To: design
Subject: kick-off, under-desk drawer unit

Customers who buy our plain desks keep asking for somewhere to put pens, glue sticks, tape and page flags. I want a small unit with one open-topped drawer that hangs under the desk top, above the user's knees. We expect to sell 2,000 a year.

**Where it goes.** The desk top is flat 18 mm board with no holes. The free space under it is 265 mm wide, 200 mm deep and 85 mm high. The buyer fits the unit alone, from below, with a drill and a screwdriver. No fixing may come closer than 3 mm to the upper surface of the desk.

**What it holds.** At least 1.4 litres and 1.5 kg. A new 190 mm pencil must lie flat, and so must a roll of tape 40 mm high.

**How it behaves.**
- It opens at least 100 mm, with two or three fingers, and nothing sticks out at knee height.
- Pulling the full drawer takes no more than 10 N anywhere in its travel.
- Fully open and full, its front sags no more than 6 mm.
- It can't be pulled out by accident, even at 50 N, but lifts out without tools for cleaning.
- It survives 50 N pressed down on the front of the open drawer, and 50 N when slammed shut.

**Other limits.** Dry indoor use. White on every surface that shows once it is fitted. No more than 0.6 kg, because we post it. It should cost us under €10 complete with fixings, to sell at about €25.

**Who makes it.** We are a small furniture and office-accessories workshop with a panel saw, CNC router, edge bander, flatbed laser, pillar drills, gluing benches and a spray booth. We buy regularly from suppliers of board, plywood, acrylic, folded sheet metal, mouldings, drawer hardware and screws.

## Design

**An open drawer is a lever**

The contents are light. The hard case is a hand leaning on the open drawer, so I settle the travel first. The brief asks for 100 mm; I take 120 mm. A drawer 169 mm long then keeps only 49 mm inside its case. It tips over the front edge of whatever it stands on, and its rear end pushes up.

With 50 N on the front panel, 115 mm out, and 17 N of drawer and contents centred 35 mm out, the rear is pressed up with (50 × 115 + 17 × 35) / 47 ≈ 135 N. The front edge below carries 50 + 17 + 135 ≈ 200 N, or 100 N at each corner. That figure governs the case.

**Case or bare rails, and what to make it of**

The cheapest layout has no case: two rails screwed to the desk, with the drawer hung between them. But then the buyer, working overhead with a hand drill, sets the running gap. I want about 1 mm a side, so I build a case that fixes the gap in our shop. The drawer stands on the case base and the case top holds its rear end down.

Ball runners at 12.7 mm a side would just fit in 265 mm. They would take a large share of €10, though, and their screws would need thicker walls. I let the drawer sides slide on the base as waxed skids, over slippery tape.

The panels add up to about 0.20 m². In 0.8 mm steel that is 0.20 × 0.8 × 7.85 ≈ 1.3 kg, twice the limit. Moulds at a guessed €30,000, spread over three years, add €5 a unit. Flat board needs no tooling. At 3 mm, MDF of the high-density grade weighs 0.20 × 3 × 0.8 ≈ 0.5 kg; 4 mm would already pass 0.6 kg. I choose 3 mm, with 45 MPa in bending.

Board this thin won't take screws in its edge, so the panels join by glued tabs in slots, nearly all of them closed, each 0.25 mm larger than its tab. A router leaves round corners in a 3.25 mm slot, and a square tab won't enter them. I cut everything by laser, with through cuts only and about one board thickness or more left outside each closed slot. The pieces are glued bare, then sanded, sealed and sprayed white, because the cut edges come off brown.

**Sizes from the contents outwards**

The drawer is 216 × 157 mm inside, so the pencil lies across it. The back wall stands 47.5 mm above the floor, which gives 1.6 litres. The sides are 57 mm high in a 62 mm opening and run with 1 mm a side, less the paint. Front and back stop 0.5 mm above the tape on the base, so only the sides rub.

A handle would stick out at the knees. The front has a round-ended hand slot of 74 × 14 mm instead, and sits 3 mm behind the ends of the sides.

**Holding the base up**

The sides hang on the top's tabs. For that the slots must be closed above, so the sides run 3 mm past the top and form a rim against the desk.

The base is harder. Straight tabs down through it would leave 100 N at each front corner to the glue. I give each side three hooks. The base goes on 3 mm forward of its place and slides back over their noses. The front hook sits close behind the front edge, where the load is. Its nose reaches 3 mm, and a chamfer leaves it 3.5 mm deep at the weakest section, 1.75 mm from the tip. There, 100 N at the very tip gives 100 × 1.75 / (3 × 3.5² / 6) ≈ 29 MPa. The base stands out 4 mm beyond each side to close these slots on the outside.

Bare, the hooks would stand 5 mm below the base, over the user's knees, and the base would have little strength to spare beside the front slot. So a strip of 6 mm board, 11 mm wide, is glued under each side edge, with slots round the hooks. It sinks them by 1 mm, and its lower edges are rounded to 2 mm. Over the front nose the base then spans only the strip's 3.25 mm slot: 100 × 3.25 / 4 / (3 × 3² / 6) ≈ 18 MPa. The 4 mm between track and hook also bend the base inside the strip. The strip spreads that over at least the 20 mm or so of the front hook, which gives 100 × 4 / (20 × 3² / 6) ≈ 13 MPa.

**Level, captive, and still removable**

Tape 0.2 mm thick on the tracks and under the top leaves 4.6 mm of air above the drawer's sides. With that, the open drawer would droop by 4.6/49, about 11 mm at the front. I need that air, because lifting the front is how the drawer comes out. So only the last 10 mm of each side rises, as a heel 3.1 mm high, and leaves 1.5 mm. The sag becomes 120 × 1.5/47 ≈ 4 mm. The heel is short on purpose: its diagonal to the lower rear corner is 60.7 mm, which can't wedge in the 61.6 mm between the tapes.

A small keel under the floor runs in a slot in the base and meets a 12 mm sill at 120 mm. It reaches 2.5 mm into the slot, and 2.1 mm with the drawer drooping. Raising the front by about 4° lifts it over; the sides have room for about 5.3°. Its rear is ramped, so the drawer rides back in. Shut, the drawer sides meet the case back.

**Fixing it overhead**

Four ST2.9 × 19 pan-head screws go up through the top. Spacers of 3 mm fill the gap that the rim leaves, so tightening doesn't bend the top. Their 2.7 mm bores grip the thread, and screw and spacer stay put while the buyer lifts the case. Holes of 14 mm in the base pass a bit holder.

If the case pivots on the rear of its rim, each front screw carries (50 × 290 + 17 × 210 + 3 × 90) / 137 / 2 ≈ 67 N. Prying on the spacer may raise that to an estimated 160 N. A rail glued under the top doubles the board there, which makes the section four times as strong. The drawer's back wall is 3 mm lower than its front; at full height it would hit the front screw heads by 0.6 mm on the way out.

**Order of assembly**

The rail is glued under the top, pinned through the two screw holes. The case back follows, then the sides, the base, and last the strips round its hooks. For the drawer, back and front go onto the floor, then the sides, then the keel from below. After painting, the tracks and the top above the heels are lined with tape and the running edges are waxed. The drawer goes in with its front raised, and the screws and spacers travel in it.

**Check against the brief**

- Space: met, 238 × 175 × 77 mm over ledges and strips, in a space of 265 × 200 × 85 mm.
- Mass: about 0.5 kg in bare board with strips and tape, to be weighed with paint.
- Contents: met for size, with 1.6 litres against 1.4, 216 mm for the 190 mm pencil and 47.5 mm for the 40 mm tape. The 1.5 kg is to be confirmed on samples.
- Opening: met, 120 mm. Nothing sticking out: met at the front, and underneath, where the six hooks are sunk 1 mm deep in the rounded strips. The hand slot is snug for thick fingers, and paint takes another 0.2 mm of its height. It has to be tried with large hands, and its lower edge cut lower if they catch.
- Pull of 10 N: to be measured, as it comes close to the limit near the end. On waxed paint alone it would be 17 N × 0.3 to 0.5 = 5 to 8.5 N from shut. Once the drawer tips, the heels press too, and the pull itself adds to that: at the stop it would drag with 15 to 28 N. That is the price of having no runners. So slippery white polyethylene tape lines the tracks, over their front edge, and the top above the heels; the keel and heels allow for its thickness. It is bought with its own adhesive, as our glue won't hold on polyethylene, and like the paint it isn't drawn. At the stop the weight presses the heels up with 13 N, and the pull itself, 32 mm above the tracks, makes that about 15 N. With 17 + 2 × 15 = 47 N rubbing, a friction of 0.2 gives 9.4 N. Pulled by the upper edge of the hand slot, the drawer takes about 10 N, which leaves no margin for a pull off centre. The travel has 20 mm to give, and must give some of it unless samples stay within 10 N.
- Sag: met by calculation, about 4 mm against 6 mm. Play in the slots of top and hooks can add 0.375 mm to the heel gap, which makes it 120 × 1.875/47 ≈ 5 mm.
- Held at 50 N, and out without tools: the catch is 2.1 mm deep and the keel bears at 50 / (3 × 2.1) ≈ 8 MPa. To be tested.
- 50 N down on the front: to be tested. The hook nose has margin. The base alone would reach an estimated 36 MPa beside the front slot, against 45, which is too thin a margin with someone's knees below. With the strips it is about 18 MPa by calculation. This is a short misuse load, and the margin depends on the high-density grade. The test must also show that 10 mm of thread holds the estimated 160 N in the desk board; otherwise the front needs longer screws, or thicker ones in wider holes.
- 50 N shutting: to be tested. Each of the case back's four end tabs gets about 12 N.
- Fitting alone, from below: to be tested. The spacers hold the screws in the top while the case is lifted.
- Dry indoor use: met, painted MDF suits it.
- Screws: met. They enter 10 mm at the front and 13 mm at the rear, which leaves at least 5 mm of desk where 3 mm is asked.
- White: met. The spacers and screws stay bare, but they are out of sight in normal use.
- Cost: not costed, so the €10 isn't shown. Board, laser time, gluing and painting have to be priced for 2,000 a year before release. One board for all but the strips, one cutting process, no tooling, no runners and four bought screws serve it; the strips and the tape add material and work.

One more weakness: if the user lifts the front while shutting, the sides rub on the top's front edge. The drawer can stick there until the front is lowered. This is still to be solved: the tape under the top should run over that edge too, as it does on the tracks, and samples must show whether that is enough.

design.py (build123d, millimetres) builds the pieces and their assembly, and ends with product, the parts list, where each made piece names the folder of its shop programs. Its other words: bodies: what moves as one, the first standing still; joins: how the copies of a body hold; joints: a tree, each at 0 in the pose drawn; stops: copies that meet at the end of a range; order: each copy with the way it comes from, and how far; show: about six seconds of the product at work; stands: false if it is held, hung or bolted down; mounted: what a wall, door or bench holds; hosted: borne by the machine named in part_of; part_of: the larger machine; carries: the load of its use; yearly: how many are made in a year; spec: the ratings, loads, sizes and flows of such a product; turn: leaves its place by turning.

FILE: design.py
from math import atan, cos, degrees

from build123d import *


# Board and joints
T = 3
PLAY = 0.25              # a slot is this much longer and wider than its tab
LIP = 3                  # a wall runs on this far past the panel that it holds
PROUD = 0.5              # tabs stand out of the case sides and the drawer's front and back
CORNER_R = 1             # exposed corners of the side panels
TAB = 20
CROSS_TABS, CROSS_PITCH = 4, 49.5    # rows of tabs across the width
SIDE_TABS, SIDE_PITCH = 3, 46.5      # rows of tabs from front to back

# Case
WIDTH, DEPTH, HEIGHT = 230, 175, 71
LEDGE, LEDGE_R = 4, 4                # the base stands out beyond the sides
FOOT_SLOT, FOOT_PITCH = 37, 76       # two long slots in the base under each side
TOE_SLOT, TOE_Y = 19, 16.5           # a third, near the front edge on which the open drawer bears
NOSE, HOOK_DROP, HOOK_C = 3, 5, 3    # the sides hook under the base: reach, depth and corner chamfer
BACK_PITCH = 28                      # two tabs at each end of the back
MOUNT_D, MOUNT_X, MOUNT_Y = 3.3, 142, 93    # clearance for four screws, up into a desk top
DRIVER_D = 14                        # holes in the base that pass a bit holder
RAIL_L, RAIL_W = 210, 40             # doubles the top at the front screws; the drawer sides pass its ends
STRIP_T, STRIP_R = 6, 2              # strips under the base that sink the hooks: thickness and rounded lower edges
TAPE = 0.2                           # slippery tape on the tracks and above the drawer's heels: not drawn, but given room
SILL, WAY_W = 12, 6                  # the drawer's stop runs in a slot in the base, which ends this far from the front
WALL_H = HEIGHT - T
INNER_W = WIDTH - 2 * T
INNER_D = DEPTH - LIP - T
INNER_H = WALL_H - LIP - T
ROW_Y = (INNER_D + T) / 2            # middle of the tab rows along the case sides
BACK_Y = INNER_D + T / 2
HOOK_SLOTS = [(TOE_Y, TOE_SLOT), (ROW_Y - FOOT_PITCH / 2, FOOT_SLOT), (ROW_Y + FOOT_PITCH / 2, FOOT_SLOT)]  # middle, length
TRACK_Z = STRIP_T + T                # upper face of the base

# Drawer
SIDE_GAP = 1
DRAWER_H = 57
BACK_H = 54                          # the back passes under the screw heads
RELIEF = 0.5                         # front and back clear the base, so that only the sides run on it
END_TAB, END_PITCH = 13, 26          # two tabs at each end of front and back
GRIP_L, GRIP_H, GRIP_Z = 74, 14, 32  # hand slot, and its middle above the running edges
HEEL_L, HEEL_RAMP = 10, 60           # a heel at the rear of each side keeps the open drawer level, too short to wedge
HEEL_GAP = 1.5                       # between heel and the tape above it
STOP_L, STOP_TAB = 24, 14            # a stop under the floor meets the sill; raising the drawer's front lifts it over
CATCH, STOP_TIP, STOP_TAIL = 2.5, 3, 2    # its depth in the base's slot, its flat tip, and its height where the lead-in starts
OPEN, STROKE = 75, 120               # how far the drawer stands out, and how far it can be drawn
DRAWER_W = INNER_W - 2 * SIDE_GAP
DRAWER_L = INNER_D                   # shut, its sides meet the back and are flush with the case
FLOOR_W = DRAWER_W - 2 * T
FLOOR_L = DRAWER_L - 2 * (LIP + T)
UNDER_FLOOR = RELIEF + LIP
FLOOR_Z = UNDER_FLOOR + T / 2
HEEL_H = INNER_H - 2 * TAPE - HEEL_GAP - DRAWER_H
STOP_Y = SILL + STROKE + STOP_L / 2 - DRAWER_L / 2    # middle of the stop, behind the middle of the drawer

# Fitting kit, packed in the drawer: a screw and a spacer for each mounting hole
KIT, KIT_PITCH = 4, 18
SPACER_D, SPACER_BORE = 14, 2.7      # fills the gap between top and desk; its bore grips the screw's thread
SCREW_D, SCREW_L, POINT_D, POINT_L = 2.9, 19, 0.6, 2.3    # ISO 7049 ST2.9 x 19, which goes 10 to 13 into the desk
HEAD_D, HEAD_H, HEAD_R = 5.5, 2.4, 1

FROM_EDGE = (Align.CENTER, Align.MIN)


def make_case_base():
    with BuildPart() as base:
        with BuildSketch() as outline:
            Rectangle(WIDTH + 2 * LEDGE, DEPTH, align=FROM_EDGE)
            fillet(outline.vertices().group_by(Axis.Y)[0], LEDGE_R)
            fillet(outline.vertices().group_by(Axis.Y)[-1], CORNER_R)
            for y, length in HOOK_SLOTS:
                with Locations((0, y)), GridLocations(INNER_W + T, 0, 2, 1):
                    Rectangle(T + PLAY, length + PLAY, mode=Mode.SUBTRACT)
            with Locations((0, INNER_D)), GridLocations(CROSS_PITCH, 0, CROSS_TABS, 1):
                Rectangle(TAB + PLAY, T + LIP, align=FROM_EDGE, mode=Mode.SUBTRACT)  # notches that slide onto the back's tabs
            with Locations((0, SILL)):
                Rectangle(WAY_W, STROKE + STOP_L, align=FROM_EDGE, mode=Mode.SUBTRACT)
        extrude(amount=T)
        with Locations((0, INNER_D / 2)), GridLocations(MOUNT_X, MOUNT_Y, 2, 2):
            Hole(DRIVER_D / 2)
    return base.part


def hook(length):
    """A tab that passes through a slot of this length; the base is then slid back, over its nose."""
    with BuildSketch() as tab:
        with Locations((-NOSE, -HOOK_DROP - T)):
            Rectangle(length, HOOK_DROP - PLAY, align=FROM_EDGE)
        with Locations((-length / 2, 0)):
            Rectangle(length - NOSE, T + PLAY, align=(Align.MIN, Align.MAX))
        chamfer(tab.vertices().group_by(Axis.Y)[0], HOOK_C)
    return tab.sketch


def make_case_side():
    with BuildPart() as side:
        with BuildSketch() as outline:
            Rectangle(DEPTH, WALL_H, align=Align.MIN)
            fillet(outline.vertices().group_by(Axis.Y)[-1], CORNER_R)
            for y, length in HOOK_SLOTS:
                add(Pos(y, 0) * hook(length))
            with Locations((ROW_Y, INNER_H + T / 2)), GridLocations(SIDE_PITCH, 0, SIDE_TABS, 1):
                Rectangle(TAB + PLAY, T + PLAY, mode=Mode.SUBTRACT)
            with Locations((BACK_Y, INNER_H / 2)), GridLocations(0, BACK_PITCH, 1, 2):
                Rectangle(T + PLAY, TAB + PLAY, mode=Mode.SUBTRACT)
        extrude(amount=T)
    return side.part


def make_case_back():
    with BuildPart() as back:
        with BuildSketch():
            Rectangle(INNER_W, WALL_H, align=FROM_EDGE)
            with Locations((0, INNER_H / 2)), GridLocations(INNER_W + T, BACK_PITCH, 2, 2):
                Rectangle(T, TAB)
            with Locations((0, -T / 2)), GridLocations(CROSS_PITCH, 0, CROSS_TABS, 1):
                Rectangle(TAB, T)  # tabs into the base
            with Locations((0, INNER_H + T / 2)), GridLocations(CROSS_PITCH, 0, CROSS_TABS, 1):
                Rectangle(TAB + PLAY, T + PLAY, mode=Mode.SUBTRACT)
        extrude(amount=T)
    return back.part


def make_case_top():
    with BuildPart() as top:
        with BuildSketch():
            Rectangle(INNER_W, INNER_D, align=FROM_EDGE)
            with Locations((0, ROW_Y)), GridLocations(INNER_W + T + PROUD, SIDE_PITCH, 2, SIDE_TABS):
                Rectangle(T + PROUD, TAB)
            with Locations((0, BACK_Y)), GridLocations(CROSS_PITCH, 0, CROSS_TABS, 1):
                Rectangle(TAB, T)
        extrude(amount=T)
        with Locations((0, INNER_D / 2)), GridLocations(MOUNT_X, MOUNT_Y, 2, 2):
            Hole(MOUNT_D / 2)
    return top.part


def make_case_rail():
    with BuildPart() as rail:
        with BuildSketch():
            Rectangle(RAIL_L, RAIL_W)
        extrude(amount=T)
        with GridLocations(MOUNT_X, 0, 2, 1):
            Hole(MOUNT_D / 2)
    return rail.part


def make_case_strip():
    with BuildPart() as strip:
        with BuildSketch() as outline:
            Rectangle(T + 2 * LEDGE, DEPTH, align=FROM_EDGE)
            fillet(outline.vertices(), LEDGE_R)
        extrude(amount=STRIP_T)
        fillet(strip.edges().group_by(Axis.Z)[0], STRIP_R)
        with BuildSketch():
            for y, length in HOOK_SLOTS:
                with Locations((0, y - NOSE)):
                    Rectangle(T + PLAY, length + PLAY)
        extrude(amount=STRIP_T, mode=Mode.SUBTRACT)
    return strip.part


def make_drawer_floor():
    with BuildPart() as floor:
        with BuildSketch():
            Rectangle(FLOOR_W, FLOOR_L)
            with GridLocations(CROSS_PITCH, FLOOR_L + T + PROUD, CROSS_TABS, 2):
                Rectangle(TAB, T + PROUD)
            with GridLocations(FLOOR_W + T, SIDE_PITCH, 2, SIDE_TABS):
                Rectangle(T, TAB)
            with Locations((0, STOP_Y)):
                Rectangle(T + PLAY, STOP_TAB + PLAY, mode=Mode.SUBTRACT)
        extrude(amount=T)
    return floor.part


def make_drawer_stop():  # square to the front, with a ramp at the rear that rides in over the sill
    end, tip = STOP_L / 2, -UNDER_FLOOR - TAPE - CATCH
    with BuildPart() as stop:
        with BuildSketch():
            Polygon((-end, 0), (-end, tip), (STOP_TIP - end, tip), (end, -STOP_TAIL), (end, 0), align=None)
            Rectangle(STOP_TAB, T, align=FROM_EDGE)
        extrude(amount=T)
    return stop.part


def make_drawer_side():
    with BuildPart() as side:
        with BuildSketch() as outline:
            Rectangle(DRAWER_L, DRAWER_H, align=FROM_EDGE)
            with Locations((DRAWER_L / 2, DRAWER_H)):
                Trapezoid(HEEL_L, HEEL_H, HEEL_RAMP, align=(Align.MAX, Align.MIN))
            fillet(outline.vertices(), CORNER_R)
            with Locations((0, FLOOR_Z)), GridLocations(SIDE_PITCH, 0, SIDE_TABS, 1):
                Rectangle(TAB + PLAY, T + PLAY, mode=Mode.SUBTRACT)
            with Locations((0, DRAWER_H / 2)), GridLocations(FLOOR_L + T, END_PITCH, 2, 2):
                Rectangle(T + PLAY, END_TAB + PLAY, mode=Mode.SUBTRACT)
        extrude(amount=T)
    return side.part


def drawer_end(height):
    """Outline of the front or the back, up to this height above the running edges."""
    with BuildSketch() as end:
        with Locations((0, RELIEF)):
            Rectangle(FLOOR_W, height - RELIEF, align=FROM_EDGE)
        with Locations((0, DRAWER_H / 2)), GridLocations(FLOOR_W + T, END_PITCH, 2, 2):
            Rectangle(T, END_TAB)
        with Locations((0, FLOOR_Z)), GridLocations(CROSS_PITCH, 0, CROSS_TABS, 1):
            Rectangle(TAB + PLAY, T + PLAY, mode=Mode.SUBTRACT)
    return end.sketch


def make_drawer_front():
    with BuildPart() as front:
        with BuildSketch():
            add(drawer_end(DRAWER_H))
            with Locations((0, GRIP_Z)):
                SlotOverall(GRIP_L, GRIP_H, mode=Mode.SUBTRACT)
        extrude(amount=T)
    return front.part


def make_drawer_back():  # like the front, but lower and without the hand slot
    with BuildPart() as back:
        with BuildSketch():
            add(drawer_end(BACK_H))
        extrude(amount=T)
    return back.part


def make_spacer():
    with BuildPart() as spacer:
        with BuildSketch():
            Circle(SPACER_D / 2)
        extrude(amount=T)
        Hole(SPACER_BORE / 2)
    return spacer.part


def make_mounting_screw():
    with BuildPart() as screw:
        with BuildSketch(Plane.XZ):
            Polygon((0, -SCREW_L), (POINT_D / 2, -SCREW_L), (SCREW_D / 2, POINT_L - SCREW_L), (SCREW_D / 2, 0),
                    (HEAD_D / 2, 0), (HEAD_D / 2, HEAD_H), (0, HEAD_H), align=None)
        revolve(axis=Axis.Z)
        fillet(screw.edges().filter_by(GeomType.CIRCLE).sort_by(Axis.Z)[-1], HEAD_R)
    return screw.part


if __name__ == "__main__":
    case_side, drawer_side = make_case_side(), make_drawer_side()
    spacer, screw = make_spacer(), make_mounting_screw()
    case_strip = make_case_strip()
    ACROSS, ALONG = (90, 0, 0), (90, 90, 0)  # a wall stood up across the width, or from front to back
    middle = DRAWER_L / 2 - OPEN
    corner = Location((-FLOOR_W / 2, middle - FLOOR_L / 2, TRACK_Z + UNDER_FLOOR + T))
    kit = [corner * Pos(KIT_PITCH * i, SPACER_D) for i in range(1, KIT + 1)]
    lean = atan((HEAD_D - SCREW_D) / 2 / (SCREW_L - POINT_L))  # a screw lies on the rim of its head and the end of its shank
    lying = Location((0, SPACER_D + SCREW_L, HEAD_D / 2 * cos(lean)), (degrees(lean) - 90, 0, 0))
    assembly = Compound(children=[
        Location((0, 0, STRIP_T)) * make_case_base(),  # Case base-1
        Location((-WIDTH / 2, 0, TRACK_Z), ALONG) * case_side,  # Case side-1
        Location((INNER_W / 2, 0, TRACK_Z), ALONG) * case_side,  # Case side-2
        Location((0, INNER_D + T, TRACK_Z), ACROSS) * make_case_back(),  # Case back-1
        Location((0, 0, TRACK_Z + INNER_H)) * make_case_top(),  # Case top-1
        Location((0, (INNER_D - MOUNT_Y) / 2, TRACK_Z + INNER_H - T)) * make_case_rail(),  # Case rail-1
        Location((-(INNER_W + T) / 2, 0, 0)) * case_strip,  # Case strip-1
        Location(((INNER_W + T) / 2, 0, 0)) * case_strip,  # Case strip-2
        Location((0, middle, TRACK_Z + UNDER_FLOOR)) * make_drawer_floor(),  # Drawer floor-1
        Location((-T / 2, middle + STOP_Y, TRACK_Z + UNDER_FLOOR), ALONG) * make_drawer_stop(),  # Drawer stop-1
        Location((-DRAWER_W / 2, middle, TRACK_Z), ALONG) * drawer_side,  # Drawer side-1
        Location((FLOOR_W / 2, middle, TRACK_Z), ALONG) * drawer_side,  # Drawer side-2
        Location((0, middle - FLOOR_L / 2, TRACK_Z), ACROSS) * make_drawer_front(),  # Drawer front-1
        Location((0, middle + FLOOR_L / 2 + T, TRACK_Z), ACROSS) * make_drawer_back(),  # Drawer back-1
        *[place * spacer for place in kit],  # Spacer
        *[place * lying * screw for place in kit],  # Mounting screw
    ])

CASE_SIDES, DRAWER_SIDES = ["Case side-1", "Case side-2"], ["Drawer side-1", "Drawer side-2"]
STRIPS = ["Case strip-1", "Case strip-2"]
DRAWER_ENDS = ["Drawer front-1", "Drawer back-1"]
FITTINGS = [f"{name}-{i}" for name in ("Spacer", "Mounting screw") for i in range(1, KIT + 1)]
PANELS = ["Case base", "Case side", "Case back", "Case top", "Case rail", "Case strip",
          "Drawer floor", "Drawer side", "Drawer front", "Drawer back", "Drawer stop"]

product = {
    "name": "Desk drawer unit",
    "yearly": 2000,
    # The panels are glued bare; case and drawer are then each sanded, sealed and sprayed
    "pieces": {**{name: {"folder": name.lower().replace(" ", "_"), "material": "MDF", "finish": "white paint"} for name in PANELS},
               "Spacer": {"folder": "spacer", "material": "MDF", "finish": "MDF"},
               "Mounting screw": {"bought": f"TAPPING {SCREW_D}x{SCREW_L}", "hosted": True}},
    "bodies": {"case": ["Case base-1", "Case back-1", "Case top-1", "Case rail-1", *CASE_SIDES, *STRIPS],
               "drawer": ["Drawer floor-1", "Drawer stop-1", *DRAWER_ENDS, *DRAWER_SIDES, *FITTINGS]},
    "joins": [["Case rail-1", "Case top-1", "glue"], ["Drawer stop-1", "Drawer floor-1", "glue"],
              *[[strip, "Case base-1", "glue"] for strip in STRIPS],
              *[["Case back-1", panel, "glue"] for panel in ("Case top-1", "Case base-1")],
              *[[side, panel, "glue"] for side in CASE_SIDES for panel in ("Case top-1", "Case back-1", "Case base-1")],
              *[[wall, "Drawer floor-1", "glue"] for wall in DRAWER_ENDS + DRAWER_SIDES],
              *[[side, end, "glue"] for side in DRAWER_SIDES for end in DRAWER_ENDS],
              *[[fitting, "Drawer floor-1", "rests"] for fitting in FITTINGS]],
    "joints": [{"name": "pull", "type": "slide", "on": "case", "moves": "drawer", "at": [0, 0, TRACK_Z], "axis": [0, -1, 0],
                "range": [-OPEN, STROKE - OPEN]}],
    "stops": [*[{"joint": "pull", "at": -OPEN, "between": [side, "Case back-1"]} for side in DRAWER_SIDES],
              {"joint": "pull", "at": STROKE - OPEN, "between": ["Drawer stop-1", "Case base-1"]}],
    "order": [{"put": ["Case top-1"]},
              {"put": ["Case rail-1"], "from": [0, 0, -1], "travel": 20},  # pinned through the two screw holes while the glue sets
              {"put": ["Case back-1"], "from": [0, 1, 0], "travel": 20},
              {"put": ["Case side-1"], "from": [-1, 0, 0], "travel": 20},
              {"put": ["Case side-2"], "from": [1, 0, 0], "travel": 20},
              {"put": ["Case base-1"], "path": [[0, -NOSE, 0], [0, 0, -20]]},
              {"put": STRIPS, "from": [0, 0, -1], "travel": 20},
              {"group": "drawer", "steps": [{"put": ["Drawer floor-1"]},
                                            {"put": ["Drawer back-1"], "from": [0, 1, 0], "travel": 20},
                                            {"put": ["Drawer front-1"], "from": [0, -1, 0], "travel": 20},
                                            {"put": ["Drawer side-1"], "from": [-1, 0, 0], "travel": 20},
                                            {"put": ["Drawer side-2"], "from": [1, 0, 0], "travel": 20},
                                            {"put": ["Drawer stop-1"], "from": [0, 0, -1], "travel": 20}]},
              {"put": ["@drawer"], "path": [[0, -40, 1 + TAPE], [0, -DRAWER_L, 0]],  # front raised, so that the stop passes over the sill
               "turn": {"at": [0, DRAWER_L - OPEN, TRACK_Z], "axis": [-1, 0, 0], "angle": 2.8}},
              {"put": FITTINGS, "from": [0, 0, 1], "travel": DRAWER_H}],
    "show": [{"move": {"pull": -OPEN}, "seconds": 1.5}, {"move": {"pull": STROKE - OPEN}, "seconds": 2},
             {"move": {"pull": -OPEN}, "seconds": 1.5}, {"move": {"pull": 0}, "seconds": 1}],
    # It hangs under a desk. The buyer pushes each screw up through the top and winds a spacer onto its point, which
    # keeps both in place, then drives them into the desk through the holes in the base. The top is then clamped at
    # four points; the desk is taken to hold all of it
    "stands": False, "mounted": ["Case top-1"], "part_of": "desk",
    "carries": [{"on": ["Drawer floor-1"], "newtons": 15}],
    "spec": {"size": [WIDTH + 2 * LEDGE, DEPTH + OPEN, HEIGHT + STRIP_T], "grams": 500,
             "loads": [{"on": "Drawer front-1", "newtons": 50, "way": [0, 0, -1], "at": [0, LIP + T / 2 - OPEN, TRACK_Z + DRAWER_H]},
                       {"on": "Drawer front-1", "newtons": 50, "way": [0, 1, 0], "at": [0, LIP - OPEN, TRACK_Z + GRIP_Z + GRIP_H]},
                       {"joint": "pull", "newtons": 50}]},
}
